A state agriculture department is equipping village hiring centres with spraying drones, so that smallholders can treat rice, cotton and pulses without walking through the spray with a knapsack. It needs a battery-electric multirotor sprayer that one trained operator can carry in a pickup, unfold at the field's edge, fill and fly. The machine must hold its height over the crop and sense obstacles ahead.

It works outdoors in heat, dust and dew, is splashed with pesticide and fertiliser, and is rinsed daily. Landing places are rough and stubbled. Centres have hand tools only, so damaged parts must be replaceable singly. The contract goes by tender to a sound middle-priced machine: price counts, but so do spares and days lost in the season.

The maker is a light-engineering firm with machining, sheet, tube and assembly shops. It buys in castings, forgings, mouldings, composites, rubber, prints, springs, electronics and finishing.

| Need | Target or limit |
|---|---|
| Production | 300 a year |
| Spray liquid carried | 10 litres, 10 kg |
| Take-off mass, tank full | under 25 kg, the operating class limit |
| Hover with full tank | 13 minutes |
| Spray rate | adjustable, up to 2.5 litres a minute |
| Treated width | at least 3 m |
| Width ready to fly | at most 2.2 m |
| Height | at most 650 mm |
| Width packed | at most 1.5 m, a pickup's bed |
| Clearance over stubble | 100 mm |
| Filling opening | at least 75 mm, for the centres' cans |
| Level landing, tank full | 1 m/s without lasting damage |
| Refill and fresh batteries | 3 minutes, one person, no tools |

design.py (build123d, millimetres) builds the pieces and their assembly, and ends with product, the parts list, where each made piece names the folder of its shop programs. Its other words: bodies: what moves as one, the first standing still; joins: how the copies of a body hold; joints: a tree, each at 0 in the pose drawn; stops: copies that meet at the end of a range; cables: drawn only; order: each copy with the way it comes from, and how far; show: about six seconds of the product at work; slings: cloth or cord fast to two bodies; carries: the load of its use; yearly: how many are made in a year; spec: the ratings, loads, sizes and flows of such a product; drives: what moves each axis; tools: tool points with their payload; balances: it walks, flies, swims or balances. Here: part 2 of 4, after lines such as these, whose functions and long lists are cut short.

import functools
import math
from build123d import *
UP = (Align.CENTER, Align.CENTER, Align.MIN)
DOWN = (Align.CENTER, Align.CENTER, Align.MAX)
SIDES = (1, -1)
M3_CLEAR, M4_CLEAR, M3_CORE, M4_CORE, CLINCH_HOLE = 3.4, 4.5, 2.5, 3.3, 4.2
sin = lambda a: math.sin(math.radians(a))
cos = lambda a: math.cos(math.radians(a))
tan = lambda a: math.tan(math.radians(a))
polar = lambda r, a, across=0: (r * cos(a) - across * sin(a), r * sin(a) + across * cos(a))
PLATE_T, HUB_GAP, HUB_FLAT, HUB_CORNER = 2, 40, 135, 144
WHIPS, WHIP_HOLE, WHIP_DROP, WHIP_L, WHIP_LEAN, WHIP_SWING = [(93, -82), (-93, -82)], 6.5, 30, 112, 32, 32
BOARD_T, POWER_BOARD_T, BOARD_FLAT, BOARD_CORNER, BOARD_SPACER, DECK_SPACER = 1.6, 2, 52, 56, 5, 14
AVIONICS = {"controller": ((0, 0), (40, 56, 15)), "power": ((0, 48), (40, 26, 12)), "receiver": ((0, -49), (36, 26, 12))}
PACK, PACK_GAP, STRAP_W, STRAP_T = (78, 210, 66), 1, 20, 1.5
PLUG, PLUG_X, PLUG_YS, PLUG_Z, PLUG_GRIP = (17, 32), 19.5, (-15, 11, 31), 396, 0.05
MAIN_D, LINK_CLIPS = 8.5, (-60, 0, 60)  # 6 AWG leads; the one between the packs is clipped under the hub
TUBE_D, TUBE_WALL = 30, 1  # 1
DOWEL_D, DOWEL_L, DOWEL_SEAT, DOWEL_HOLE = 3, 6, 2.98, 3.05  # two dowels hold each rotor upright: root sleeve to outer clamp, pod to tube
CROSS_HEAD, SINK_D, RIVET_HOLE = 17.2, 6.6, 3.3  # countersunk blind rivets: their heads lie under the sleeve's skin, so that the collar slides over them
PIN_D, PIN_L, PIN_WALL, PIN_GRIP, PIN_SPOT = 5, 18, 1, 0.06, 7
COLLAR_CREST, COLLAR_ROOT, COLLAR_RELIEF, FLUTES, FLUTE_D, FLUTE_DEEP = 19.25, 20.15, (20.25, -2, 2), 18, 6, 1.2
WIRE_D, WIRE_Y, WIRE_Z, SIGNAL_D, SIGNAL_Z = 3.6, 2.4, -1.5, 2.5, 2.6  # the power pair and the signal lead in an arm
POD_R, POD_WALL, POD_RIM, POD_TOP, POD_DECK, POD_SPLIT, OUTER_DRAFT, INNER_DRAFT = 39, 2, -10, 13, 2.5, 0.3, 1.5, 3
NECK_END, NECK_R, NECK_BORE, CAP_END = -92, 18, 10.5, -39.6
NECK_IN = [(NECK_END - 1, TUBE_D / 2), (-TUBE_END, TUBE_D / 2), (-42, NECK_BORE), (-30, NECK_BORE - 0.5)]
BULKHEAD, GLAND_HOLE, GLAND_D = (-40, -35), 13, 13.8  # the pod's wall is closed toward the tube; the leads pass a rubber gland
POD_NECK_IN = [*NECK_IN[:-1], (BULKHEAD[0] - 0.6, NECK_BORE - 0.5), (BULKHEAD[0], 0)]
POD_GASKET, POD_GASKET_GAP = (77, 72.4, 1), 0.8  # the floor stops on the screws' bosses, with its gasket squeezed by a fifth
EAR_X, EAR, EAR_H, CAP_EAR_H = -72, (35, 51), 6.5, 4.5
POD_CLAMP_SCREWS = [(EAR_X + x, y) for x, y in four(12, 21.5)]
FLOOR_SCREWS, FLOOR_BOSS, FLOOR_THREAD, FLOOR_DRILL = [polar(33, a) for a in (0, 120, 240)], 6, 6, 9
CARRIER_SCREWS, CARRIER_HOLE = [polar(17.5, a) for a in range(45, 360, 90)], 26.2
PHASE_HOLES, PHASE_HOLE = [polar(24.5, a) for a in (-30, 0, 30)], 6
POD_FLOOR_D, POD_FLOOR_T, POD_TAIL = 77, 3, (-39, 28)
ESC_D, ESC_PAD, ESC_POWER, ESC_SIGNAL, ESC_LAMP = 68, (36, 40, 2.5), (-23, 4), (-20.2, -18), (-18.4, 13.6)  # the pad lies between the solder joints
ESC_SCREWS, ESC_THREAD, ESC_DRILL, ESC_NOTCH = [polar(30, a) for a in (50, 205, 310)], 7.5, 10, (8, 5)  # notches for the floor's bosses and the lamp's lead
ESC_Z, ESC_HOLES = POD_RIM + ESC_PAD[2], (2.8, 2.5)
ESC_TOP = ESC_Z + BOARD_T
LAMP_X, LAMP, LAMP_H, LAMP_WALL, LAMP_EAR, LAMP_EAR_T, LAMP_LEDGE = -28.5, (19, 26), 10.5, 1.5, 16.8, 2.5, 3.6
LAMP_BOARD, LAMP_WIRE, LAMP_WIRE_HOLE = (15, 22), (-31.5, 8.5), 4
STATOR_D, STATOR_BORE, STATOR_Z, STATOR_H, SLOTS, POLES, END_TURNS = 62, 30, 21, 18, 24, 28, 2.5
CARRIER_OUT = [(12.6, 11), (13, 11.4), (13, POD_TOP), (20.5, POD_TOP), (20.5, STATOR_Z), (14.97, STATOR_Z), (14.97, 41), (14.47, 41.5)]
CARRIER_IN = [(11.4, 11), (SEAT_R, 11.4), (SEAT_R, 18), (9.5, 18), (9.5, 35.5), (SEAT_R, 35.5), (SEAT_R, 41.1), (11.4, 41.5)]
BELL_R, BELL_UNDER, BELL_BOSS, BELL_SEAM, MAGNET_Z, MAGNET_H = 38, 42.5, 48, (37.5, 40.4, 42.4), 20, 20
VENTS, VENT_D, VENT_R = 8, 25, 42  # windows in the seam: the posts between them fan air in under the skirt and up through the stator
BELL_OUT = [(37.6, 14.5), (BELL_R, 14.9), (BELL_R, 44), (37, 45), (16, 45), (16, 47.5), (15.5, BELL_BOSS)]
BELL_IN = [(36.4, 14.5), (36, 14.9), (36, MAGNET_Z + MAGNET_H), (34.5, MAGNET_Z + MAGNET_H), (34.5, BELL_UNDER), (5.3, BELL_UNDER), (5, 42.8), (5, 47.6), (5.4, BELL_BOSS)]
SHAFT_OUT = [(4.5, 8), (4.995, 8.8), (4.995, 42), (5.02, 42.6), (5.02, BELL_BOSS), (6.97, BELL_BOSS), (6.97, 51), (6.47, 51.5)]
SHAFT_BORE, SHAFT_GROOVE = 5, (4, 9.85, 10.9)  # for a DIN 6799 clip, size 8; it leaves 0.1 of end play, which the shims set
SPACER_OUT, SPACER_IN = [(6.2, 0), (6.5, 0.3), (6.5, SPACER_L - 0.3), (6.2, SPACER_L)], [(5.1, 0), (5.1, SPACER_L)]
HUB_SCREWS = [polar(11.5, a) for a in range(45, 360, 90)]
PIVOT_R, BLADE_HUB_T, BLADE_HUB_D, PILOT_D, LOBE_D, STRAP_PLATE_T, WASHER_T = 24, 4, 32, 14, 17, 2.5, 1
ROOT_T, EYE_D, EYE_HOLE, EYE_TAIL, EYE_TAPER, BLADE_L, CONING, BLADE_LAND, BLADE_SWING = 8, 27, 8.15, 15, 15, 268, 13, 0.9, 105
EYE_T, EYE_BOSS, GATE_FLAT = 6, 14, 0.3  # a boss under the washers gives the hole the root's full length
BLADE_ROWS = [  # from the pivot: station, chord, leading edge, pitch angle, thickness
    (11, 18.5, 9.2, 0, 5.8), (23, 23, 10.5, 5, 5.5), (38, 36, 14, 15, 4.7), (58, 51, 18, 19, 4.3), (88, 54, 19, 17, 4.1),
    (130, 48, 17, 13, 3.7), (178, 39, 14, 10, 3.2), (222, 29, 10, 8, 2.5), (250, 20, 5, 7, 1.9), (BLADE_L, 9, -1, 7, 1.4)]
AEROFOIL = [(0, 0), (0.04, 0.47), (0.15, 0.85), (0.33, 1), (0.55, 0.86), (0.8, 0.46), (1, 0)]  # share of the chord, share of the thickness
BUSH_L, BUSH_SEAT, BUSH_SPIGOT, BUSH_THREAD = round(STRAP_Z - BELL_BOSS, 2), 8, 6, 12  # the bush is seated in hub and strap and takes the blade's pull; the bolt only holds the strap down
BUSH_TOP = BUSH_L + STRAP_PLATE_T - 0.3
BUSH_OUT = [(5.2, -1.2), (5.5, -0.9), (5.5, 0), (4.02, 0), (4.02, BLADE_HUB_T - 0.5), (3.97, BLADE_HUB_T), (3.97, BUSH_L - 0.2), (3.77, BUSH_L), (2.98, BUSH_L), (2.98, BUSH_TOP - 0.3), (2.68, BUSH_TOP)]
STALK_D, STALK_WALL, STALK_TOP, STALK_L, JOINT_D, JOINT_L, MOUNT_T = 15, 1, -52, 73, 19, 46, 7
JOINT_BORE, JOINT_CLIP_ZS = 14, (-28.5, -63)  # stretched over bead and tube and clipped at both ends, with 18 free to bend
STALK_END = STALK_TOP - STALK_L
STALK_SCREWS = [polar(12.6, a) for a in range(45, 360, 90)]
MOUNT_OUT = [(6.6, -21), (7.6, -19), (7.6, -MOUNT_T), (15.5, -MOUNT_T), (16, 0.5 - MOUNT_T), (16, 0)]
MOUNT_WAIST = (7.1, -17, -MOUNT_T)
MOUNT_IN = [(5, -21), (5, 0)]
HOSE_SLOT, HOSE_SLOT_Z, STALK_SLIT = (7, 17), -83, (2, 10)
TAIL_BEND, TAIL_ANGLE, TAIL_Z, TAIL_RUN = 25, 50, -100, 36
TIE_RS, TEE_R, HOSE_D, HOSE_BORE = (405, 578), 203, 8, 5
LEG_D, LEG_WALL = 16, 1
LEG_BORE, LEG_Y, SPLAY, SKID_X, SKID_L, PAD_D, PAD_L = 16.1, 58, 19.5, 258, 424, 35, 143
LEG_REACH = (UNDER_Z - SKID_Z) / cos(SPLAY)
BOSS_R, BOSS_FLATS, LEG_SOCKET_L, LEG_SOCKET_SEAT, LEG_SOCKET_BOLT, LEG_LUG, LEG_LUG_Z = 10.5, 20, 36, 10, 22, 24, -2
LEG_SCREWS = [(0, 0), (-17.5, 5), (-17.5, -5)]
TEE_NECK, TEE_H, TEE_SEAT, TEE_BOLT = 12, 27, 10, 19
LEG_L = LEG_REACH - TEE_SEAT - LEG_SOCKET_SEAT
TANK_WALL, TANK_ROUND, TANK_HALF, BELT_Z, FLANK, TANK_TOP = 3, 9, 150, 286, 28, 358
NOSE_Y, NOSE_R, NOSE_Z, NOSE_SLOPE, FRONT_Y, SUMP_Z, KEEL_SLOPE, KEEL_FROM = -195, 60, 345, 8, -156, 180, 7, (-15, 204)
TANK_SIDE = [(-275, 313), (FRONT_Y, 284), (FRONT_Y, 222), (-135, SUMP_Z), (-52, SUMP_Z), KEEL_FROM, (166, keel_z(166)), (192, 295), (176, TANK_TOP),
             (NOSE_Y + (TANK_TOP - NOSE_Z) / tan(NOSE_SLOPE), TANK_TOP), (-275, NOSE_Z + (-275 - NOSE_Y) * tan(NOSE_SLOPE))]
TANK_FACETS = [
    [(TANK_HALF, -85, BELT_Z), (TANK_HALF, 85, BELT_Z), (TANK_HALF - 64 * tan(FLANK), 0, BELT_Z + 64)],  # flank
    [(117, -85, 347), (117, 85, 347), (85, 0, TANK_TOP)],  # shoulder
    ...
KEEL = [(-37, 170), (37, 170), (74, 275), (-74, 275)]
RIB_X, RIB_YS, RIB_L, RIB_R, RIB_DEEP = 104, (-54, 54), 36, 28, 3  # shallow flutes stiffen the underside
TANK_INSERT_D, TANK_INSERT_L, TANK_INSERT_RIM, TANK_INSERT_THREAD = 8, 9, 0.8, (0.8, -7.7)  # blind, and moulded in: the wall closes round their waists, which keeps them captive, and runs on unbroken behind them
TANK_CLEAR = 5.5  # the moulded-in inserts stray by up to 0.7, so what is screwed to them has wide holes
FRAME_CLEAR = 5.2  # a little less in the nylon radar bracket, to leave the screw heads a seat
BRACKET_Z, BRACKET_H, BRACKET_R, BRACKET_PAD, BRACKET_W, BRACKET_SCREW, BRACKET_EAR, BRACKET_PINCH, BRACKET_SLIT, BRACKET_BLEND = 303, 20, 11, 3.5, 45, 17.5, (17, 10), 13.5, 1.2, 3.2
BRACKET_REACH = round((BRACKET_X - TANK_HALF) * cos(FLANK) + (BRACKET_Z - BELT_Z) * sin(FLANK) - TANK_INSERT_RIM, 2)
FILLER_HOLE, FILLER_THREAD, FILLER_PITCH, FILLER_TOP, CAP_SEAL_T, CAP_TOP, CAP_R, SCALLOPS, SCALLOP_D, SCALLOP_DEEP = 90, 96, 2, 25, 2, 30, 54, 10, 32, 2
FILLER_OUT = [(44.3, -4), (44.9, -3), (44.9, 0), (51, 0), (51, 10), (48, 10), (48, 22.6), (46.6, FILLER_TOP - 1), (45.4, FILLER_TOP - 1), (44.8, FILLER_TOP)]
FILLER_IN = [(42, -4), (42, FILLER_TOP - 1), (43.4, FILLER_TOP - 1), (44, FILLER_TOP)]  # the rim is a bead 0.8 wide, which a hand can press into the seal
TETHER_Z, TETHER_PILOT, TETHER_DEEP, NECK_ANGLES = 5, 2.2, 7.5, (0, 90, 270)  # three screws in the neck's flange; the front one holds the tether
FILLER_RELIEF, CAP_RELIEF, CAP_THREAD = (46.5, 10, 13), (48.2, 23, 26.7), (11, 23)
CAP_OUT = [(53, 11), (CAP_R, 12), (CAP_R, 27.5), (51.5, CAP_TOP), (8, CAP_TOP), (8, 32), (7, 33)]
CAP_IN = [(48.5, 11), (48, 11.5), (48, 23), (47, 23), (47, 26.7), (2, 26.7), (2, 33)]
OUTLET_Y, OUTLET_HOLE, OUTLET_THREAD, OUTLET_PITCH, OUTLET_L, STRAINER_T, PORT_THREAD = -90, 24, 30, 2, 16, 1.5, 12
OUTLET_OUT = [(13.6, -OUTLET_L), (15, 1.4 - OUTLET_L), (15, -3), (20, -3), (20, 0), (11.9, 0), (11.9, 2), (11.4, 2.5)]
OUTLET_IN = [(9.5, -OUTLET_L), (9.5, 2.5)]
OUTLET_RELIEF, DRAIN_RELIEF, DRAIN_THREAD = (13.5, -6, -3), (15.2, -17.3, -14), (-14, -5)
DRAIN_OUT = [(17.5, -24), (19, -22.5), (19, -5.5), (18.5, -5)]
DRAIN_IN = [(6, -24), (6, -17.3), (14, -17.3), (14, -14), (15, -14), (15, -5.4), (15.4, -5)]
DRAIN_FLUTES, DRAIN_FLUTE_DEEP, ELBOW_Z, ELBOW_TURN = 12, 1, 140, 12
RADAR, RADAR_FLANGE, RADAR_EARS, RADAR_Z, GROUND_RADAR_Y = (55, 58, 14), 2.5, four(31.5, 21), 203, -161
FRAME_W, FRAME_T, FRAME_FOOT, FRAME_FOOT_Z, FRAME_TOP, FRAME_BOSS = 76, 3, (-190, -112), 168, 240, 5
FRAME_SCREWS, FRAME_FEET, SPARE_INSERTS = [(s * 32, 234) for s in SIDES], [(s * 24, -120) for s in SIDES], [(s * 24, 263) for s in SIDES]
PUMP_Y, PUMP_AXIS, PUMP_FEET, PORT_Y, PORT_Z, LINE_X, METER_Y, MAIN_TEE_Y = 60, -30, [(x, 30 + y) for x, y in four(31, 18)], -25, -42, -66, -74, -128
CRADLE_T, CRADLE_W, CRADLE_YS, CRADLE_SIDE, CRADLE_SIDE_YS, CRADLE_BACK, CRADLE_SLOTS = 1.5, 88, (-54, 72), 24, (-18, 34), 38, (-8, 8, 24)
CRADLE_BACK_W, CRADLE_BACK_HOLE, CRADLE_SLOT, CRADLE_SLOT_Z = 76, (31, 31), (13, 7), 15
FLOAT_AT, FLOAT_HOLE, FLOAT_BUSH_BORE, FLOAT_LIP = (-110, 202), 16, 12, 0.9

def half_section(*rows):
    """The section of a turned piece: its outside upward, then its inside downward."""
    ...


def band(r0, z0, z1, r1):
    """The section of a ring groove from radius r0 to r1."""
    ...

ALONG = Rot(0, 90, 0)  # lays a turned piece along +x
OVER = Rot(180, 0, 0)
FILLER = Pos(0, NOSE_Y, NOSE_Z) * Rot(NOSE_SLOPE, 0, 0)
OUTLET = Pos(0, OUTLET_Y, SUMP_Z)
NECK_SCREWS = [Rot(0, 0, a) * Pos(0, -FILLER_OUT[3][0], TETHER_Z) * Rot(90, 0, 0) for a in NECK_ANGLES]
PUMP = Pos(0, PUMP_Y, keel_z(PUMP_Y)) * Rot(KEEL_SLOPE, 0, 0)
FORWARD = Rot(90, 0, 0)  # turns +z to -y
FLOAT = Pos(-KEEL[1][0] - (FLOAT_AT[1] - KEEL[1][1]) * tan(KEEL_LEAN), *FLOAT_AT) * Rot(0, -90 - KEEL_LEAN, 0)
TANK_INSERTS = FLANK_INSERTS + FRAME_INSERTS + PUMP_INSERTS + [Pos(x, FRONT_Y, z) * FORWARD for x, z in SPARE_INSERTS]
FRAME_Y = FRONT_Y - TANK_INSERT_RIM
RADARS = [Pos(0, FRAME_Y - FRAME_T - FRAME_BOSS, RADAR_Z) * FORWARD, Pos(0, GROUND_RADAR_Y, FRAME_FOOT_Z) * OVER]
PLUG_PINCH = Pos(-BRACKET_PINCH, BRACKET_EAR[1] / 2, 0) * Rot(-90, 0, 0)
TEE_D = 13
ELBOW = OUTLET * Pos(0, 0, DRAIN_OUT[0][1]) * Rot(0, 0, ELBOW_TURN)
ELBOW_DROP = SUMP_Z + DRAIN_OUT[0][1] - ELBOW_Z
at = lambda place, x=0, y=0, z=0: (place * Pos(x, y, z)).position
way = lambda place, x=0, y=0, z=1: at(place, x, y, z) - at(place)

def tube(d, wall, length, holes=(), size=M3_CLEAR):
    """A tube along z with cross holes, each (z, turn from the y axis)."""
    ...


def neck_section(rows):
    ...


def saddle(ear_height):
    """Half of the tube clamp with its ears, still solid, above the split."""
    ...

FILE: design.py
def pod_room():
    """The room in the pod, with the bosses for the floor's and the controller's screws and a flat for the gland."""
    low, roof = POD_RIM + POD_GASKET_GAP, POD_TOP - POD_DECK
    mouth, angle = POD_R - POD_WALL - 0.2, lambda x, y: math.degrees(math.atan2(y, x))
    with BuildPart() as p:
        with Locations((0, 0, low)):
            Cone(mouth, mouth - (roof - low) * tan(INNER_DRAFT), roof - low, align=UP)
        split(bisect_by=Plane((BULKHEAD[1], 0, POD_SPLIT), z_dir=(cos(INNER_DRAFT), 0, -sin(INNER_DRAFT))))
        for z, screws in ((low, FLOOR_SCREWS), (ESC_TOP, ESC_SCREWS)):
            with BuildSketch(Plane.XY.offset(z)):
                for x, y in screws:
                    with Locations(Pos(x, y) * Rot(0, 0, angle(x, y))):
                        Circle(FLOOR_BOSS / 2)
                        Rectangle(mouth + 1 - math.hypot(x, y), POD_WALL if z > low else FLOOR_BOSS, align=(Align.MIN, Align.CENTER))
            extrude(amount=roof - z, taper=-OUTER_DRAFT, mode=Mode.SUBTRACT)
        fillet(p.faces().sort_by(Axis.Z)[-1].edges(), 0.6)
    return p.part


def pod_casting():
    low = POD_RIM + POD_GASKET_GAP
    with BuildPart() as p:
        revolve(half_section([(POD_R - (POD_SPLIT - low) * tan(OUTER_DRAFT), low), (POD_R, POD_SPLIT), (POD_R - (POD_TOP - POD_SPLIT) * tan(OUTER_DRAFT), POD_TOP)]), Axis.Z)
        fillet(p.edges().sort_by(Axis.Z)[-1], 1)
        add(saddle(EAR_H))
        add(pod_room(), mode=Mode.SUBTRACT)
        revolve(neck_section(POD_NECK_IN), Axis.X, 180, mode=Mode.SUBTRACT)
        with Locations(*[(x, y, POD_RIM) for x, y in FLOOR_SCREWS]):
            Cone(FLOOR_BOSS / 2 - 0.3, FLOOR_BOSS / 2 - 0.1, POD_GASKET_GAP, align=UP)
    return p.part


def make_pod():
    with BuildPart() as p:
        add(pod_casting())
        with Locations((0, 0, POD_TOP)):
            Hole(CARRIER_HOLE / 2, POD_DECK + 1)
            with Locations(*CARRIER_SCREWS):
                Hole(M3_CLEAR / 2, POD_DECK + 1)
            with Locations(*PHASE_HOLES):
                Hole(PHASE_HOLE / 2, POD_DECK + 1)
        with Locations(*POD_CLAMP_SCREWS):
            Hole(1.5)
        with Locations(*[Pos(x, y, POD_RIM) * OVER for x, y in FLOOR_SCREWS]):
            CounterBoreHole(M3_CORE / 2, 1.5, FLOOR_THREAD, FLOOR_DRILL)
        with Locations(*[Pos(x, y, ESC_TOP) * OVER for x, y in ESC_SCREWS]):
            CounterBoreHole(M3_CORE / 2, 1.5, ESC_THREAD, ESC_DRILL)
        with Locations(Pos(BULKHEAD[0] - 1, 0, 0) * Rot(0, -90, 0)):
            Hole(GLAND_HOLE / 2, BULKHEAD[1] - BULKHEAD[0] + 2)
        with Locations((EAR_X, 0, NECK_R)):
            Hole(DOWEL_SEAT / 2, 5)
    return p.part


def cap_casting():
    with BuildPart() as p:
        add(saddle(CAP_EAR_H))
        split(bisect_by=Plane((CAP_END, 0, POD_SPLIT), z_dir=(-cos(OUTER_DRAFT), 0, -sin(OUTER_DRAFT))))
        revolve(neck_section(NECK_IN), Axis.X, 180, mode=Mode.SUBTRACT)
    return p.part


def make_pod_cap():
    with BuildPart() as p:
        add(cap_casting())
        with Locations(*POD_CLAMP_SCREWS):
            Hole(M3_CLEAR / 2)
    return p.part


FLOOR_TAPPED = [*STALK_SCREWS, *[(LAMP_X, s * LAMP_EAR) for s in SIDES]]


def make_pod_floor():
    with BuildPart() as p:
        with BuildSketch() as s:
            Circle(POD_FLOOR_D / 2)
            with Locations((POD_TAIL[0], 0)):
                RectangleRounded(20, POD_TAIL[1], 2, align=(Align.MIN, Align.CENTER))
            with Locations(*FLOOR_SCREWS):
                Circle(M3_CLEAR / 2, mode=Mode.SUBTRACT)
            with Locations(LAMP_WIRE):
                Circle(LAMP_WIRE_HOLE / 2, mode=Mode.SUBTRACT)
        extrude(amount=POD_FLOOR_T)
        with Locations(*FLOOR_TAPPED):
            Hole(1.5)
    return p.part


def make_pod_gasket():
    return tube(POD_GASKET[0], (POD_GASKET[0] - POD_GASKET[1]) / 2, POD_GASKET[2])


def lamp_room():
    with BuildPart() as p:
        with BuildSketch():
            RectangleRounded(*[v - 2 * LAMP_WALL for v in LAMP], 1.5)
        extrude(amount=LAMP_LEDGE, taper=2)
        with BuildSketch(Plane.XY.offset(LAMP_LEDGE)):
            RectangleRounded(*[v - 1.4 for v in LAMP_BOARD], 1)
        extrude(amount=LAMP_H - LAMP_WALL - LAMP_LEDGE, taper=3)
        fillet(p.edges().group_by(Axis.Z)[-1], 0.6)
    return p.part


def make_lamp_lens():
    with BuildPart() as p:
        with BuildSketch():
            RectangleRounded(*LAMP, 3)
        extrude(amount=LAMP_H, taper=3)
        fillet(p.edges().group_by(Axis.Z)[-1], 2)
        with BuildSketch():
            SlotCenterToCenter(2 * LAMP_EAR, 7.5, rotation=90)
        extrude(amount=LAMP_EAR_T, taper=2)
        add(lamp_room(), mode=Mode.SUBTRACT)
        with GridLocations(0, 2 * LAMP_EAR, 1, 2):
            Hole(M3_CLEAR / 2)
    return p.part


def make_lamp_board():
    with BuildPart() as p:
        with BuildSketch():
            RectangleRounded(*LAMP_BOARD, 1.5)
        extrude(amount=BOARD_T)
    return p.part


def make_speed_controller():
    with BuildPart() as p:
        with BuildSketch() as s:
            Circle(ESC_D / 2)
            for width, places in zip(ESC_NOTCH, (FLOOR_SCREWS, [LAMP_WIRE])):
                for x, y in places:
                    with Locations((x * 1.1, y * 1.1)):
                        SlotCenterToCenter(0.2 * math.hypot(x, y), width, rotation=math.degrees(math.atan2(y, x)), mode=Mode.SUBTRACT)
            with Locations(*ESC_SCREWS):
                Circle(1.6, mode=Mode.SUBTRACT)
            with Locations(*[(ESC_POWER[0], s * ESC_POWER[1]) for s in SIDES]):
                Circle(ESC_HOLES[0] / 2, mode=Mode.SUBTRACT)
            with Locations(*PHASE_HOLES):
                Circle(ESC_HOLES[1] / 2, mode=Mode.SUBTRACT)
        extrude(amount=BOARD_T)
    return p.part


# ==== Motors
def make_stator_carrier():
    with BuildPart() as p:
        revolve(half_section(CARRIER_OUT, CARRIER_IN), Axis.Z)
        with Locations(*[(x, y, STATOR_Z) for x, y in CARRIER_SCREWS]):
            Hole(1.5, STATOR_Z - POD_TOP)
    return p.part


def make_motor_bell():
    with BuildPart() as p:
        revolve(half_section(BELL_OUT, BELL_IN), Axis.Z)
        revolve(band(*BELL_SEAM, BELL_R + 1), Axis.Z, mode=Mode.SUBTRACT)
        with BuildSketch(Plane.XY.offset(BELL_SEAM[1])):
            with PolarLocations(VENT_R, VENTS):
                Circle(VENT_D / 2)
        extrude(amount=BELL_SEAM[2] - BELL_SEAM[1], mode=Mode.SUBTRACT)
        with Locations(*HUB_SCREWS):
            Hole(1.5)
    return p.part


def make_motor_shaft():
    with BuildPart() as p:
        revolve(half_section(SHAFT_OUT), Axis.Z)
        revolve(band(*SHAFT_GROOVE, 6), Axis.Z, mode=Mode.SUBTRACT)
    return p.part


def make_bearing_spacer():
    with BuildPart() as p:
        revolve(half_section(SPACER_OUT, SPACER_IN), Axis.Z)
    return p.part


@functools.cache
def make_stator_core():
    with BuildPart() as p:
        with BuildSketch(Plane.XY.offset(STATOR_Z)):
            Circle(STATOR_D / 2)
            Circle(STATOR_D / 2 - 1.2, mode=Mode.SUBTRACT)
            with PolarLocations(STATOR_D / 2, SLOTS, 180 / SLOTS):
                Rectangle(4, 1.8, mode=Mode.SUBTRACT)
            with PolarLocations(25, SLOTS):
                Rectangle(10.6, 2.8)
            Circle(20.5)
            Circle(STATOR_BORE / 2, mode=Mode.SUBTRACT)
        extrude(amount=STATOR_H)
    return p.part


def make_stator_winding():
    with BuildPart() as p:
        with BuildSketch(Plane.XY.offset(STATOR_Z - END_TURNS)):
            Circle(29.3)
            with PolarLocations(28, SLOTS, 180 / SLOTS):
                Rectangle(10, 0.8, mode=Mode.SUBTRACT)
            Circle(21.2, mode=Mode.SUBTRACT)
        extrude(amount=STATOR_H + 2 * END_TURNS)
        add(make_stator_core(), mode=Mode.SUBTRACT)
    return p.part


def make_magnet_ring():
    with BuildPart() as p:
        with BuildSketch(Plane.XY.offset(MAGNET_Z)):
            Circle(35.97)
            Circle(34.3, mode=Mode.SUBTRACT)
            with PolarLocations(STATOR_D / 2 + 0.5, POLES):
                Rectangle(3, 5.8, align=(Align.MIN, Align.CENTER))
        extrude(amount=MAGNET_H)
    return p.part


# ==== Propellers
def make_blade_hub():
    with BuildPart() as p:
        with BuildSketch() as s:
            Circle(BLADE_HUB_D / 2)
            SlotCenterToCenter(2 * PIVOT_R, LOBE_D)
            fillet(s.vertices().filter_by(lambda v: abs(v.X) < BLADE_HUB_D / 2 - 1), 6)
        extrude(amount=BLADE_HUB_T)
        Hole(PILOT_D / 2)
        with Locations(*HUB_SCREWS):
            Hole(M3_CLEAR / 2)
        with GridLocations(2 * PIVOT_R, 0, 2, 1):
            Hole(BUSH_SEAT / 2)
    return p.part


def make_blade_strap():
    with BuildPart() as p:
        with BuildSketch():
            SlotCenterToCenter(2 * PIVOT_R, LOBE_D)
            with GridLocations(2 * PIVOT_R, 0, 2, 1):
                Circle(BUSH_SPIGOT / 2, mode=Mode.SUBTRACT)
        extrude(amount=STRAP_PLATE_T)
    return p.part


def make_blade_bush():
    with BuildPart() as p:
        revolve(half_section(BUSH_OUT), Axis.Z)
        with Locations((0, 0, BUSH_TOP)):
            CounterBoreHole(M4_CORE / 2, 2, BUSH_THREAD)
    return p.part


def chord_point(row, share, lift=0, hand=1):
    """A point of the blade's section at that share of its chord, lift above the chord line."""
    x, chord, lead, pitch, _ = row
    y = lead - share * chord
    return Vector(x, hand * y, y * tan(pitch) + CONING * ((x - BLADE_ROWS[0][0]) / BLADE_L) ** 2 + lift)


def blade(hand):
    """A blade that turns anticlockwise (hand 1) or clockwise (-1). Its camber grows from nothing at the root."""
    sections = []
    for row in BLADE_ROWS:
        body, upper = row[4] - BLADE_LAND, 0.5 + 0.4 * min((row[0] - BLADE_ROWS[0][0]) / 50, 1)
        back = [chord_point(row, u, BLADE_LAND / 2 + upper * body * t, hand) for u, t in AEROFOIL]
        face = [chord_point(row, u, -BLADE_LAND / 2 - (1 - upper) * body * t, hand) for u, t in AEROFOIL]
        steps = [u ** 0.75 for u, _ in AEROFOIL]
        sections.append(Face(Wire([Edge.make_spline(back, parameters=steps), Edge.make_line(back[-1], face[-1]), Edge.make_spline(face, parameters=steps), Edge.make_line(face[0], back[0])])))
    with BuildPart() as p:
        loft(sections)
        with BuildSketch() as eye:
            Circle(EYE_D / 2)
            x, y = polar(EYE_D / 2, 90 - EYE_TAPER)
            neck = y - (EYE_TAIL - x) * tan(EYE_TAPER)
            Polygon((x, -y), (EYE_TAIL, -neck), (EYE_TAIL, neck), (x, y), align=None)
            split(bisect_by=Plane.YZ.offset(GATE_FLAT - EYE_D / 2))
        extrude(eye.sketch, EYE_T / 2, both=True, taper=2)
        Cylinder(EYE_BOSS / 2, ROOT_T)
        Hole(EYE_HOLE / 2)
    return p.part


def make_blade_anticlockwise():
    return blade(1)


def make_blade_clockwise():
    return blade(-1)


# ==== Nozzle stalks
def make_stalk_mount():
    with BuildPart() as p:
        revolve(half_section(MOUNT_OUT, MOUNT_IN), Axis.Z)
        revolve(band(*MOUNT_WAIST, STALK_D / 2 + 1), Axis.Z, mode=Mode.SUBTRACT)
        with Locations(*STALK_SCREWS):
            Hole(M3_CLEAR / 2)
    return p.part


def make_stalk_joint():
    return tube(JOINT_D, (JOINT_D - JOINT_BORE) / 2, JOINT_L)


def make_stalk_tube():
    with BuildPart() as p:
        add(tube(STALK_D, STALK_WALL, STALK_L))
        with BuildSketch(Plane.YZ):
            with Locations((0, HOSE_SLOT_Z - STALK_END)):
                SlotOverall(HOSE_SLOT[1], HOSE_SLOT[0], rotation=90)
            SlotOverall(2 * STALK_SLIT[1], STALK_SLIT[0], rotation=90)
        extrude(amount=-STALK_D, mode=Mode.SUBTRACT)
    return p.part


# ==== Landing gear
LEG_HOLES = [(TEE_BOLT - TEE_SEAT, 90), (LEG_REACH - TEE_SEAT - LEG_SOCKET_BOLT, 0)]
SKID_HOLES = [(SKID_L / 2 + s * LEG_Y, 90) for s in SIDES]


def make_leg():
    return tube(LEG_D, LEG_WALL, LEG_L, LEG_HOLES)


def make_skid():
    return tube(LEG_D, LEG_WALL, SKID_L, SKID_HOLES)


def make_skid_sleeve():
    return tube(PAD_D, (PAD_D - LEG_D) / 2, PAD_L)


def boss_outline(both_ways=False):
    with BuildSketch() as s:
        Circle(BOSS_R)
        Rectangle(BOSS_FLATS if both_ways else 3 * BOSS_R, BOSS_FLATS, mode=Mode.INTERSECT)
    return s.sketch


def lug_outline():
    with BuildSketch() as s:
        add(boss_outline())
        Rectangle(LEG_LUG, BOSS_FLATS, align=(Align.MAX, Align.CENTER))
        fillet(s.vertices().group_by(Axis.X)[0], 3)
    return s.sketch


def make_leg_socket():
    """Its z runs up the leg; the seat on the hub leans by the splay."""
    with BuildPart() as p:
        extrude(Pos(0, 0, -LEG_SOCKET_L) * boss_outline(), LEG_SOCKET_L)
        extrude(Pos(0, 0, LEG_LUG_Z) * lug_outline(), LEG_LUG)
        split(bisect_by=Plane(Rot(0, SPLAY, 0)), keep=Keep.BOTTOM)
        with Locations(Pos(0, 0, -LEG_SOCKET_L) * OVER):
            CounterSinkHole(LEG_BORE / 2, LEG_BORE / 2 + 0.5, LEG_SOCKET_L - LEG_SOCKET_SEAT, 90)
        with Locations(*[Rot(0, SPLAY, 0) * Pos(x, y, 0) for x, y in LEG_SCREWS]):
            Hole(2, 13)
        with Locations(Pos(0, 0, -LEG_SOCKET_BOLT) * FORWARD):
            Cylinder(M3_CLEAR / 2, 30, mode=Mode.SUBTRACT)
    return p.part


def tee_outline():
    with BuildSketch() as s:
        Circle(BOSS_R)
        Rectangle(2 * BOSS_R, TEE_H, align=(Align.CENTER, Align.MIN))
        Rectangle(BOSS_FLATS, 3 * TEE_H, mode=Mode.INTERSECT)
    return s.sketch


def make_skid_tee():
    """Its z runs up the leg and its y along the skid."""
    with BuildPart() as p:
        extrude(Plane.XZ * tee_outline(), BOSS_FLATS / 2, both=True)
        split(bisect_by=Plane.XY.offset(TEE_NECK), keep=Keep.BOTTOM)
        extrude(Pos(0, 0, TEE_NECK) * boss_outline(True), TEE_H - TEE_NECK)
        with Locations((0, 0, TEE_H)):
            CounterSinkHole(LEG_BORE / 2, LEG_BORE / 2 + 0.5, TEE_H - TEE_SEAT, 90)
        with Locations(*[Pos(0, s * BOSS_FLATS / 2, 0) * Rot(-s * 90, 0, 0) for s in SIDES]):
            CounterSinkHole(LEG_BORE / 2, LEG_BORE / 2 + 0.4, BOSS_FLATS, 90)
        with Locations(ALONG, Pos(0, 0, TEE_BOLT) * ALONG):
            Cylinder(M3_CLEAR / 2, 30, mode=Mode.SUBTRACT)
    return p.part


def bracket_outline():
    with BuildSketch() as s:
        Circle(BRACKET_R)
        with Locations((-BRACKET_REACH, 0)):
            RectangleRounded(BRACKET_PAD, BRACKET_W, 1, align=(Align.MIN, Align.CENTER))
        with Locations((BRACKET_EAR[0], 0)):
            RectangleRounded(BRACKET_EAR[0], BRACKET_EAR[1], 1, align=(Align.MAX, Align.CENTER))
        fillet(s.vertices().filter_by(lambda v: abs(math.hypot(v.X, v.Y) - BRACKET_R) < 0.01 and abs(v.Y) > 1), BRACKET_BLEND)
    return s.sketch


def make_tank_bracket():
    """Its pad lies on the tank's flank; the bore follows the leg."""
    with BuildPart() as p:
        extrude(bracket_outline(), BRACKET_H / 2, both=True)
        with Locations(Rot(0, FLANK - SPLAY, 0)):
            Cylinder(LEG_BORE / 2, 2 * BRACKET_H, mode=Mode.SUBTRACT)
        Box(2 * BRACKET_EAR[0], BRACKET_SLIT, 2 * BRACKET_H, align=(Align.MIN, Align.CENTER, Align.CENTER), mode=Mode.SUBTRACT)
        with Locations(*[Pos(-BRACKET_REACH + BRACKET_PAD, s * BRACKET_SCREW, 0) * ALONG for s in SIDES]):
            Hole(TANK_CLEAR / 2, BRACKET_PAD)
        with Locations(Pos(BRACKET_PINCH, -BRACKET_EAR[1] / 2, 0) * FORWARD):
            CounterBoreHole(1.5, M3_CLEAR / 2, BRACKET_EAR[1] / 2, BRACKET_EAR[1])
    return p.part


# ==== Tank
def facet(corners, side):
    """The plane of one facet, facing out, set back by the edge radius."""
    a, b, c = (Vector(side * x, y, z) for x, y, z in corners)
    normal = (b - a).cross(c - a).normalized()
    normal *= math.copysign(1, normal.dot(a - Vector(0, 0, BELT_Z)))
    return Plane(a - normal * TANK_ROUND, z_dir=normal)


@functools.cache
def tank_core():
    """The sharp-edged body that lies one edge radius under the tank's skin."""
    with BuildPart() as side_view:
        with BuildSketch(Plane.YZ) as s:
            Polygon(*TANK_SIDE, align=None)
            offset(amount=-TANK_ROUND, kind=Kind.INTERSECTION)
            fillet(s.vertices().sort_by_distance((*TANK_SIDE[1], 0))[0], 30)
            fillet(s.vertices().sort_by_distance((*KEEL_FROM, 0))[0], 30)
        extrude(amount=TANK_HALF - TANK_ROUND, both=True)
    with BuildPart() as wings:
        with Locations((0, 0, BELT_Z)):
            Box(400, 600, 260)
        for corners in TANK_FACETS:
            for side in SIDES:
                split(bisect_by=facet(corners, side), keep=Keep.BOTTOM)
    with BuildPart() as p:
        with BuildSketch(Plane.XY.offset(BELT_Z - 5)):
            with Locations((0, NOSE_Y / 2)):
                SlotCenterToCenter(-NOSE_Y, 2 * (NOSE_R - TANK_ROUND), rotation=90)
        extrude(amount=TANK_TOP - BELT_Z + 5)
        with BuildSketch(Plane.XZ):
            Polygon(*KEEL, align=None)
            offset(amount=-TANK_ROUND, kind=Kind.INTERSECTION)
        extrude(amount=-NOSE_Y, both=True)
        add(wings.part)
        add(side_view.part, mode=Mode.INTERSECT)
    return p.part


@functools.cache
@functools.cache
def tank_skin(depth=0):
    (x1, _, z1), _, (x0, _, z0) = TANK_FACETS[2]
    slope, r = math.degrees(math.atan2(z1 - z0, x1 - x0)), RIB_R + depth
    with BuildPart() as flute:
        with BuildSketch():
            SlotCenterToCenter(RIB_L, 2 * r)
            split(bisect_by=Plane.XZ)
        revolve(axis=Axis.X)
    with BuildPart() as p:
        add(tank_core())
        offset(amount=TANK_ROUND - depth, kind=Kind.ARC)
        with Locations(*[Rot(0, 0, a) * Pos(RIB_X, y, z0 + (RIB_X - x0) * tan(slope)) * Rot(0, -slope, 0) * Pos(0, 0, RIB_DEEP - RIB_R) for a in (0, 180) for y in RIB_YS]):
            add(flute.part, mode=Mode.SUBTRACT)
    return p.part


def insert_boss():
    """The melt builds up round a moulded-in insert by one wall."""
    r = TANK_INSERT_D / 2 + TANK_WALL
    with BuildPart() as p:
        with Locations((0, 0, -TANK_WALL / 2)):
            Cylinder(r, TANK_INSERT_L + TANK_WALL / 2, align=DOWN)
        fillet(p.edges().sort_by(Axis.Z)[0], TANK_WALL)
    return p.part


def insert_body():
    """What the wall sees of an insert: its body, with a waist that keeps it in."""
    r = TANK_INSERT_D / 2
    return turned([(r - 0.5, -TANK_INSERT_L), (r, 0.5 - TANK_INSERT_L), (r, -6), (r - 0.7, -5.3), (r - 0.7, -3), (r, -2.3), (r, TANK_INSERT_RIM)])


def make_tank():
    with BuildPart() as p:
        add(tank_skin())
        add(tank_skin(TANK_WALL), mode=Mode.SUBTRACT)
        with Locations(*TANK_INSERTS):
            add(insert_boss())
            add(insert_body(), mode=Mode.SUBTRACT)
        for d, place in ((FILLER_HOLE, FILLER), (OUTLET_HOLE, OUTLET), (FLOAT_HOLE, FLOAT)):
            with Locations(place):
                Cylinder(d / 2, 2 * TANK_WALL + 2, mode=Mode.SUBTRACT)
    return p.part


def make_filler_neck():
    with BuildPart() as p:
        revolve(half_section(FILLER_OUT, FILLER_IN), Axis.Z)
        revolve(band(*FILLER_RELIEF, CAP_R), Axis.Z, mode=Mode.SUBTRACT)
        with Locations(*NECK_SCREWS):
            Hole(TETHER_PILOT / 2, TETHER_DEEP)
    return p.part


def make_filler_cap():
    with BuildPart() as p:
        revolve(half_section(CAP_OUT, CAP_IN), Axis.Z)
        revolve(band(40, *CAP_RELIEF[1:], CAP_RELIEF[0]), Axis.Z, mode=Mode.SUBTRACT)
        with PolarLocations(CAP_R - SCALLOP_DEEP + SCALLOP_D / 2, SCALLOPS, 90):
            Hole(SCALLOP_D / 2)
    return p.part


def make_cap_seal():
    return tube(2 * CAP_RELIEF[0] + 0.6, 8, CAP_SEAL_T)

def make_outlet_spigot():
    with BuildPart() as p:
        revolve(half_section(OUTLET_OUT, OUTLET_IN), Axis.Z)
        revolve(band(*OUTLET_RELIEF, 16), Axis.Z, mode=Mode.SUBTRACT)
    return p.part


def make_outlet_cap():
    with BuildPart() as p:
        revolve(half_section(DRAIN_OUT, DRAIN_IN), Axis.Z)
        revolve(band(10, *DRAIN_RELIEF[1:], DRAIN_RELIEF[0]), Axis.Z, mode=Mode.SUBTRACT)
        with PolarLocations(DRAIN_OUT[1][0] - DRAIN_FLUTE_DEEP + FLUTE_D / 2, DRAIN_FLUTES):
            Hole(FLUTE_D / 2)
    return p.part


def make_radar_bracket():
    """Drawn where it stands under the tank's nose."""
    foot_top, posts_top = FRAME_FOOT_Z + FRAME_T, SUMP_Z - TANK_INSERT_RIM
    with BuildPart() as p:
        with BuildSketch(Plane.XZ.offset(-FRAME_Y)) as s:
            with Locations((0, FRAME_FOOT_Z)):
                Rectangle(FRAME_W, FRAME_TOP - FRAME_FOOT_Z, align=(Align.CENTER, Align.MIN))
            with Locations((0, FRAME_TOP)):
                Rectangle(FRAME_W - 24, 20, mode=Mode.SUBTRACT)
            fillet(s.vertices().filter_by_position(Axis.Y, RADAR_Z, FRAME_TOP + 1), 4)
            with Locations((0, RADAR_Z)):
                RectangleRounded(40, 36, 6, mode=Mode.SUBTRACT)
        extrude(amount=FRAME_T)
        with BuildSketch(Plane.XY.offset(FRAME_FOOT_Z)):
            with Locations((0, sum(FRAME_FOOT) / 2)):
                RectangleRounded(FRAME_W, FRAME_FOOT[1] - FRAME_FOOT[0], 4)
        extrude(amount=FRAME_T)
        for side in SIDES:
            with BuildSketch(Plane.YZ.offset(side * (FRAME_W - 2.5) / 2)):
                Polygon((FRAME_Y, foot_top), (FRAME_Y + 28, foot_top), (FRAME_Y, RADAR_Z), align=None)
            extrude(amount=1.25, both=True)
        with Locations(*[(x, y, foot_top) for x, y in FRAME_FEET]):
            Cylinder(6.5, posts_top - foot_top, align=UP)
        bosses = [radar * Pos(x, y, 0) for radar in RADARS for x, y in RADAR_EARS]
        with Locations(*bosses):
            Cylinder(3.5, FRAME_T + FRAME_BOSS, align=DOWN)
            Hole(1.15, FRAME_T + FRAME_BOSS + 0.5)
        with Locations(*[Pos(x, y, FRAME_FOOT_Z) * OVER for x, y in FRAME_FEET]):
            CounterBoreHole(FRAME_CLEAR / 2, 4.5, posts_top - FRAME_T - FRAME_FOOT_Z)
        with Locations(*[Pos(x, FRAME_Y, z) * FORWARD for x, z in FRAME_SCREWS]):
            Cylinder(FRAME_CLEAR / 2, 3 * FRAME_T, mode=Mode.SUBTRACT)
    return p.part


def make_pump_bracket():
    """Its base lies on z = 0, toward the tank; two slotted cheeks and a back guard rise along z."""
    t, half, back = CRADLE_T, CRADLE_W / 2, CRADLE_YS[1]

    def wall(high):
        with BuildSketch() as s:
            Rectangle(6 * t, high, align=(Align.MAX, Align.MIN))
            fillet(s.vertices().group_by(Axis.X)[-1].sort_by(Axis.Y)[0], 2 * t)
            with Locations((-t, t)):
                RectangleRounded(10 * t, 2 * high, t, align=(Align.MAX, Align.MIN), mode=Mode.SUBTRACT)
        return s.sketch

    with BuildPart() as p:
        with BuildSketch():
            with Locations((0, CRADLE_YS[0])):
                RectangleRounded(CRADLE_W - 6 * t, back - 3 * t - CRADLE_YS[0], 3, align=(Align.CENTER, Align.MIN))
            with Locations((0, -8)):
                RectangleRounded(40, 70, 8, mode=Mode.SUBTRACT)
            with Locations(*PUMP_FEET):
                Circle(TANK_CLEAR / 2, mode=Mode.SUBTRACT)
        extrude(amount=t)
        for side in SIDES:
            extrude(Plane((side * half, sum(CRADLE_SIDE_YS) / 2, 0), x_dir=(side, 0, 0), z_dir=(0, -side, 0)) * wall(CRADLE_SIDE), (CRADLE_SIDE_YS[1] - CRADLE_SIDE_YS[0]) / 2, both=True)
        extrude(Plane.YZ * Pos(back, 0) * wall(CRADLE_BACK), CRADLE_BACK_W / 2, both=True)
        with BuildSketch(Plane.YZ):
            with Locations(*[(y, CRADLE_SLOT_Z) for y in CRADLE_SLOTS]):
                SlotOverall(*CRADLE_SLOT, rotation=90)
        extrude(amount=CRADLE_W, both=True, mode=Mode.SUBTRACT)
        with Locations(*[Pos(s * CRADLE_BACK_HOLE[0], back, CRADLE_BACK_HOLE[1]) * FORWARD for s in SIDES]):
            Cylinder(M4_CLEAR / 2, 4 * t, mode=Mode.SUBTRACT)
    return p.part


# ==== Bought parts, drawn to their outside sizes
def turned(*rows):
    with BuildPart() as p:
        revolve(half_section(*rows), Axis.Z)
    return p.part


def ring(outside, bore, thick):
    return tube(outside, (outside - bore) / 2, thick)


def block(size, radius=2):
    with BuildPart() as p:
        with BuildSketch():
            RectangleRounded(*size[:2], radius)
        extrude(amount=size[2])
    return p.part


def grommet(hole, bore, panel, lip):
    r = hole / 2
    return turned([(r + lip, -lip), (r + lip, 0), (r, 0), (r, panel), (r + lip, panel), (r + lip, panel + lip)], [(bore / 2, -lip), (bore / 2, panel + lip)])


def barb(bore, passage, length):
    """A hose barb along z, its stem and its ridge larger than the hose's bore."""
    r = bore / 2
    return turned([(1.06 * r, 0), (1.06 * r, length - bore / 2), (1.14 * r, length - bore / 2), (0.94 * r, length)], [(passage / 2, 0), (passage / 2, length)])


def screw(kind, d, length):
    heads = {"cap": [(0.917 * d, 0), (0.917 * d, 0.9 * d), (0.83 * d, d)], "button": [(0.95 * d, 0), (0.95 * d, 0.083 * d), (0.86 * d, 0.22 * d), (0.39 * d, 0.55 * d)],
             "pan": [(0.95 * d, 0), (0.95 * d, 0.48 * d), (0.62 * d, 0.83 * d)]}
    top = heads[kind][-1][1]
    with BuildPart() as p:
        revolve(half_section([(0.38 * d, -length), (d / 2, 0.12 * d - length), (d / 2, 0), *heads[kind]]), Axis.Z)
        with BuildSketch(Plane.XY.offset(top)):
            RegularPolygon(d * (0.41 if kind == "cap" else 0.32), 6, major_radius=False)
        extrude(amount=-0.4 * d, mode=Mode.SUBTRACT)
    return p.part


def make_locknut():
    with BuildPart() as p:
        with BuildSketch():
            RegularPolygon(2.75, 6, major_radius=False)
        extrude(amount=2.4)
        Cylinder(2.5, 4, align=UP)
        Hole(1.5)
    return p.part


def make_clip():
    with BuildPart() as p:
        with BuildSketch():
            Circle(8)
            Circle(4, mode=Mode.SUBTRACT)
            Polygon((0, 0), (9, -6.5), (9, 6.5), align=None, mode=Mode.SUBTRACT)
        extrude(amount=1)
    return p.part


def make_hinge_pin():
    r = (PIN_D + PIN_GRIP) / 2
    with BuildPart() as p:
        revolve(half_section([(r - 0.4, 0), (r, 0.9), (r, PIN_L - 0.9), (r - 0.4, PIN_L)], [(r - PIN_WALL, 0), (r - PIN_WALL, PIN_L)]), Axis.Z)
        Box(PIN_D, 0.4, PIN_L, align=(Align.MIN, Align.CENTER, Align.MIN), mode=Mode.SUBTRACT)
    return p.part


def make_sleeve_rivet():
    """A sealed blind rivet as set: its bulge lies on the tube's bore."""
    r, grip = RIVET_HOLE / 2, TUBE_D / 2 - TUBE_WALL - 0.2 - CROSS_HEAD
    return turned([(1.3, -7.5), (1.6, -7.2), (1.6, grip - 2), (2.3, grip - 1.2), (2.3, grip), (r, grip), (r, r - 3), (3, 0)], [(0, -7.5), (0, -2), (0.9, -2), (0.9, 0)])


def make_lead_gland():
    with BuildPart() as p:
        with BuildSketch(Plane.YZ.offset(BULKHEAD[0])):
            Circle(GLAND_D / 2)
            with Locations(*[(s * WIRE_Y, WIRE_Z) for s in SIDES]):
                Circle(WIRE_D / 2, mode=Mode.SUBTRACT)
            with Locations((0, SIGNAL_Z)):
                Circle(SIGNAL_D / 2, mode=Mode.SUBTRACT)
        extrude(amount=BULKHEAD[1] - BULKHEAD[0])
    return p.part


def make_link_clip():
    """An adhesive clip that hangs from z = 0; the lead runs along x."""
    with BuildPart() as p:
        with BuildSketch(Plane.YZ):
            Rectangle(18, 1.2, align=(Align.CENTER, Align.MAX))
            with Locations((0, -1.2 - MAIN_D / 2)):
                Circle(MAIN_D / 2 + 1)
                Rectangle(6, MAIN_D / 2 + 0.5, align=(Align.CENTER, Align.MIN))
                Circle(MAIN_D / 2, mode=Mode.SUBTRACT)
                Rectangle(MAIN_D, 6, align=(Align.MIN, Align.CENTER), mode=Mode.SUBTRACT)
        extrude(amount=7, both=True)
    return p.part


def make_o_ring():
    with BuildPart() as p:
        Torus(17.25, 0.75)
    return p.part


def socket(width, high, body, nose):
    """A keyed two-pole power socket that lies on the board, its mouth toward +x."""
    with BuildPart() as p:
        with BuildSketch(Plane.YZ.offset(-2)):
            Rectangle(width, high, align=(Align.CENTER, Align.MIN))
        extrude(amount=body + 2)
        extrude(plug_key(width, high, body), nose)
    return p.part


def plug_key(width, high, x, grip=0):
    with BuildSketch(Plane.YZ.offset(x)) as s:
        with Locations((0, high / 2)):
            Rectangle(width - 2 - grip, high - 2 - grip)
        chamfer(s.vertices().group_by(Axis.X)[0], high / 5)
    return s.sketch


def plug(width, high, body, nose):
    with BuildPart() as p:
        with BuildSketch(Plane.YZ.offset(body)):
            with Locations((0, high / 2)):
                RectangleRounded(width, high, 0.8)
        extrude(amount=nose + 9)
        extrude(plug_key(width, high, body, PLUG_GRIP), nose, mode=Mode.SUBTRACT)
    return p.part


XT60, XT30 = (15.5, 8.3, 8.3, 7), (10.2, 5.2, 8.3, 5.7)


def make_pack_socket():
    """An anti-spark socket on a slit clamp; its mouth faces +y."""
    with BuildPart() as p:
        with BuildSketch():
            Circle(LEG_D / 2 + 2.5)
            Rectangle(PLUG_X, 10, align=(Align.MIN, Align.CENTER))
            Rectangle(*BRACKET_EAR, align=(Align.MAX, Align.CENTER))
            Circle(LEG_BORE / 2, mode=Mode.SUBTRACT)
            Rectangle(2 * BRACKET_EAR[0], BRACKET_SLIT, align=(Align.MAX, Align.CENTER), mode=Mode.SUBTRACT)
        extrude(amount=6, both=True)
        with Locations(PLUG_PINCH):
            CounterBoreHole(1.5, M3_CLEAR / 2, BRACKET_EAR[1] / 2, BRACKET_EAR[1])
        with BuildSketch(Plane((PLUG_X, PLUG_YS[1], 0), x_dir=(1, 0, 0), z_dir=(0, 1, 0))):
            RectangleRounded(*PLUG, 4)
        extrude(amount=PLUG_YS[0] - PLUG_YS[1])
        with Locations(Pos(PLUG_X, PLUG_YS[1], 0) * Rot(-90, 0, 0)):
            Box(PLUG[0] - 4, PLUG[1] - 4, 10, align=DOWN, mode=Mode.SUBTRACT)
    return p.part


def make_pack_plug():
    with BuildPart() as p:
        with BuildSketch(Plane((PLUG_X, PLUG_YS[1], 0), x_dir=(1, 0, 0), z_dir=(0, 1, 0))):
            RectangleRounded(*PLUG, 4)
        extrude(amount=PLUG_YS[2] - PLUG_YS[1])
        with Locations(Pos(PLUG_X, PLUG_YS[1], 0) * Rot(-90, 0, 0)):
            Box(PLUG[0] - 4 + PLUG_GRIP, PLUG[1] - 4 + PLUG_GRIP, 10, align=DOWN)
    return p.part


def make_battery_pack():
    with BuildPart() as p:
        Box(*PACK, align=UP)
        fillet(p.edges(), 4)
    return p.part


def make_battery_strap():
    with BuildPart() as p:
        with BuildSketch(Plane.YZ):
            with Locations((0, (PACK[2] + PLATE_T) / 2)):
                RectangleRounded(PACK[1] + 2 * STRAP_T, PACK[2] + PLATE_T + 2 * STRAP_T, STRAP_T + 0.5)
                RectangleRounded(PACK[1], PACK[2] + PLATE_T, 0.5, mode=Mode.SUBTRACT)
        extrude(amount=STRAP_W / 2, both=True)
    return p.part


def make_avionics(name):
    """A cased module with a row of keyed sockets in each of the two sides that face along x."""
    size = AVIONICS[name][1]
    with BuildPart() as p:
        add(block(size, 3))
        chamfer(p.edges().group_by(Axis.Z)[-1], 1.5)
        with Locations(*[(s * size[0] / 2, 0, 5) for s in SIDES]), GridLocations(0, 9, 1, int(size[1] // 11)):
            Box(1.6, 7, 4, mode=Mode.SUBTRACT)
    return p.part


def make_satellite_antenna():
    with BuildPart() as p:
        revolve(half_section([(25, 0), (29, 2.5), (29, 8), (26, 10)]), Axis.Z)
    return p.part


def make_whip():
    """A whip antenna on an SMA bulkhead; it hangs from z = 0 and leans toward +x."""
    with BuildPart() as p:
        revolve(half_section([(4.5, -WHIP_DROP), (4.5, 0), (3.175, 0), (3.175, 7)]), Axis.Z)
        with Locations(Pos(0, 0, -WHIP_DROP) * Rot(0, -WHIP_LEAN, 0)):
            Sphere(4.8)
            Cone(2.4, 4.2, WHIP_L, align=DOWN)
    return p.part


def make_whip_nut():
    with BuildPart() as p:
        with BuildSketch():
            RegularPolygon(4, 6, major_radius=False)
            Circle(3.175, mode=Mode.SUBTRACT)
        extrude(amount=2)
    return p.part


def make_radar():
    with BuildPart() as p:
        add(block(RADAR, 4))
        chamfer(p.edges().group_by(Axis.Z)[-1], 1.5)
        with BuildSketch():
            with GridLocations(0, 2 * RADAR_EARS[0][1], 1, 2):
                SlotCenterToCenter(2 * RADAR_EARS[0][0], 9)
            Rectangle(2 * RADAR_EARS[0][0], 2 * RADAR_EARS[0][1])
        extrude(amount=RADAR_FLANGE)
        with Locations(*RADAR_EARS):
            Hole(M3_CLEAR / 2)
    return p.part


def make_nozzle_body():
    """Hose barb, spigot, anti-drip valve seat and the bayonet end for the cap."""
    z = STALK_END
    with BuildPart() as p:
        revolve(half_section([(7.5, z - 38), (7.5, z), (6.545, z), (6.545, z + 13), (6, z + 14)], [(5, z - 38), (5, z - 20), (1.3, z - 17), (1.3, z + 14)]), Axis.Z)
        with Locations((0, 0, z + 14)):
            add(barb(4, 2.6, 9))
        with Locations(Pos(5.5, 0, z - 12) * ALONG):
            Cylinder(6.5, 11, align=UP)
        with Locations(Pos(-5.5, 0, z - 12) * ALONG):
            Cylinder(5, 4, align=DOWN)
    return p.part


def make_drip_valve():
    with BuildPart() as p:
        revolve(half_section([(9, 0), (13, 3), (13, 10), (8, 17), (5, 18.5)]), Axis.Z)
        with PolarLocations(14.2, 8):
            Hole(2.5)
    return p.part


def make_nozzle_cap():
    with BuildPart() as p:
        revolve(half_section([(7, -13), (8, -7), (11, -7), (12, -5), (12, 6), (11, 7)], [(4, -13), (4, -3), (7.5, -3), (7.5, 7)]), Axis.Z)
        with Locations(*[(0, s * 9.5, -7) for s in SIDES]):
            Box(3, 5, 6, align=DOWN)
    return p.part


def make_nozzle_tip():
    with BuildPart() as p:
        revolve(half_section([(3, -16), (4, -14), (4, -3), (7.5, -3), (7.5, -1)], [(0.6, -16), (0.6, -14), (2.5, -12), (2.5, -1)]), Axis.Z)
        with Locations((0, 0, -16)):
            Box(1, 8, 2, mode=Mode.SUBTRACT)
    return p.part


def strainer(rim, thick, body, high):
    """A mesh thimble with a sealing rim; the mesh is drawn as four windows."""
    with BuildPart() as p:
        revolve(half_section([(rim / 2, 0), (rim / 2, thick), (body / 2, thick), (body / 2, high)], [(body / 2 - 1, 0), (body / 2 - 1, high - 1), (0, high - 1), (0, high)]), Axis.Z)
        with Locations((0, 0, (high + thick) / 2)), PolarLocations(body / 2, 4):
            Box(4, body / 3, high - thick - 3, mode=Mode.SUBTRACT)
    return p.part


def hose_clip(d, ear, width):
    with BuildPart() as p:
        with BuildSketch():
            Circle(d / 2 + 0.8)
            with Locations((-(d + ear[0]) / 2, 0)):
                RectangleRounded(*ear, ear[0] / 3)
            Circle(d / 2, mode=Mode.SUBTRACT)
        extrude(amount=width)
    return p.part


def hose(path, outside, bore):
    with BuildPart() as p:
        with BuildSketch(Plane(path @ 0, z_dir=path % 0)):
            Circle(outside / 2)
            Circle(bore / 2, mode=Mode.SUBTRACT)
        sweep(path=path)
    return p.part


def make_nozzle_hose():
    with BuildLine(Plane.XZ) as path:
        Line((0, STALK_END + 15), (0, TAIL_Z))
        bend = JernArc((0, TAIL_Z), (0, 1), TAIL_BEND, TAIL_ANGLE)
        PolarLine(bend @ 1, TAIL_RUN + 10, 90 + TAIL_ANGLE)
    return hose(path.wire(), 6, 4)


REDUCER_L, COLLET_GRIP = 38, 0.15


def reducer(bleed):
    """A push-fit 8 to 6 mm reducer along z; the side arms' has a plugged branch for bleeding."""
    branch = Pos(0, 0, 30) * Rot(0, 140, 0)
    with BuildPart() as p:
        revolve(half_section([(4, 0), (4, 2), (5.5, 3), (5.5, 14), (4.5, 17), (6.5, 21), (6.5, REDUCER_L - 3), (5.5, REDUCER_L - 2), (5.5, REDUCER_L)]), Axis.Z)
        if bleed:
            with Locations(branch):
                Cylinder(4.5, 22, align=UP)
        revolve(half_section([(3 - COLLET_GRIP, 0), (3 - COLLET_GRIP, 10), (2, 10), (2, REDUCER_L - 10), (4, REDUCER_L - 10), (4, REDUCER_L)]), Axis.Z, mode=Mode.SUBTRACT)
    return p.part


def tee(branch_bore, branch_d):
    """A push-fit tee: 8 mm along x, its branch toward +y."""
    with BuildPart() as p:
        with Locations(ALONG):
            Cylinder(TEE_D / 2, 40)
        with Locations(Rot(-90, 0, 0)):
            Cylinder(branch_d / 2, 20, align=UP)
        with Locations(*[Pos(s * 20, 0, 0) * Rot(0, s * 90, 0) for s in SIDES]):
            CounterBoreHole(2.75, HOSE_D / 2 - COLLET_GRIP, 10, 21)
        with Locations(Pos(0, 20, 0) * Rot(-90, 0, 0)):
            CounterBoreHole(2.5, branch_bore / 2 - COLLET_GRIP, 10, 20)
    return p.part


def make_outlet_elbow():
    with BuildPart() as p:
        Cylinder(PORT_THREAD / 2, 6, align=UP)
        with BuildSketch():
            RegularPolygon(7.5, 6, major_radius=False)
        extrude(amount=-4)
        Cylinder(6, ELBOW_DROP + 6, align=DOWN)
        with Locations(Pos(-4, 0, -ELBOW_DROP) * ALONG):
            Cylinder(7, 26, align=UP)
        with Locations((0, 0, 6)):
            Hole(3.5, ELBOW_DROP + 9)
        with Locations(Pos(22, 0, -ELBOW_DROP) * ALONG):
            CounterBoreHole(3.3, 5 - COLLET_GRIP, 10, 22)
    return p.part


def make_suction_hose():
    start, end = at(ELBOW, 12, 0, -ELBOW_DROP), at(PUMP, 32, PORT_Y, PORT_Z)
    out = way(ELBOW, 1, 0, 0)
    with BuildLine() as path:
        Line(start, start + out * 14)
        Bezier(start + out * 14, start + out * 95, end + Vector(85, 0, 0), end + Vector(14, 0, 0))
        Line(end + Vector(14, 0, 0), end)
    return hose(path.wire(), 10, 7)


def make_delivery_hose():
    with BuildLine(Plane.XY.offset(PORT_Z)) as path:
        FilletPolyline((-32, PORT_Y), (LINE_X, PORT_Y), (LINE_X, METER_Y + 15), radius=20)
    return hose(path.wire(), 10, 7)


def make_flow_meter():
    with BuildPart() as p:
        with Locations((0, 0, -7)):
            Cylinder(13, 20, align=UP)
        with Locations(FORWARD):
            Cylinder(5, 30)
            Cylinder(2.5, 30, mode=Mode.SUBTRACT)
        with Locations(*[Pos(0, -s * 15, 0) * Rot(s * 90, 0, 0) for s in SIDES]):
            add(barb(7, 5, 10))
    return p.part


def make_pump_motor():
    """The can, with the feet that screw to the tank and the room for its rotor."""
    seat = -TANK_INSERT_RIM - CRADLE_T
    with BuildPart() as p:
        with Locations(Pos(0, 5, PUMP_AXIS) * Rot(-90, 0, 0)):
            Cylinder(23, 55, align=UP)
        fillet(p.edges().sort_by(Axis.Y)[-1], 3)
        with BuildSketch(Plane.XY.offset(seat)):
            with Locations(*[(0, y) for x, y in PUMP_FEET[:2]]):
                SlotCenterToCenter(2 * PUMP_FEET[0][0], 11)
        extrude(amount=-3)
        with Locations((0, 30, seat)):
            Box(20, 47, 9, align=DOWN)
        with Locations(Pos(0, 5, PUMP_AXIS) * Rot(-90, 0, 0)):
            Cylinder(2.55, 52, align=UP, mode=Mode.SUBTRACT)
            with Locations((0, 0, 8)):
                Cylinder(17.5, 36, align=UP, mode=Mode.SUBTRACT)
        with Locations(*PUMP_FEET):
            Hole(TANK_CLEAR / 2)
    return p.part


def make_pump_rotor():
    with BuildPart() as p:
        revolve(half_section([(2.5, -6), (2.5, 8.1), (17, 8.1), (17, 43.9), (2.5, 43.9), (2.5, 51)]), Axis.Z)
        with Locations((1, 0, -10)):
            Cylinder(6, 8, align=UP)
    return p.part
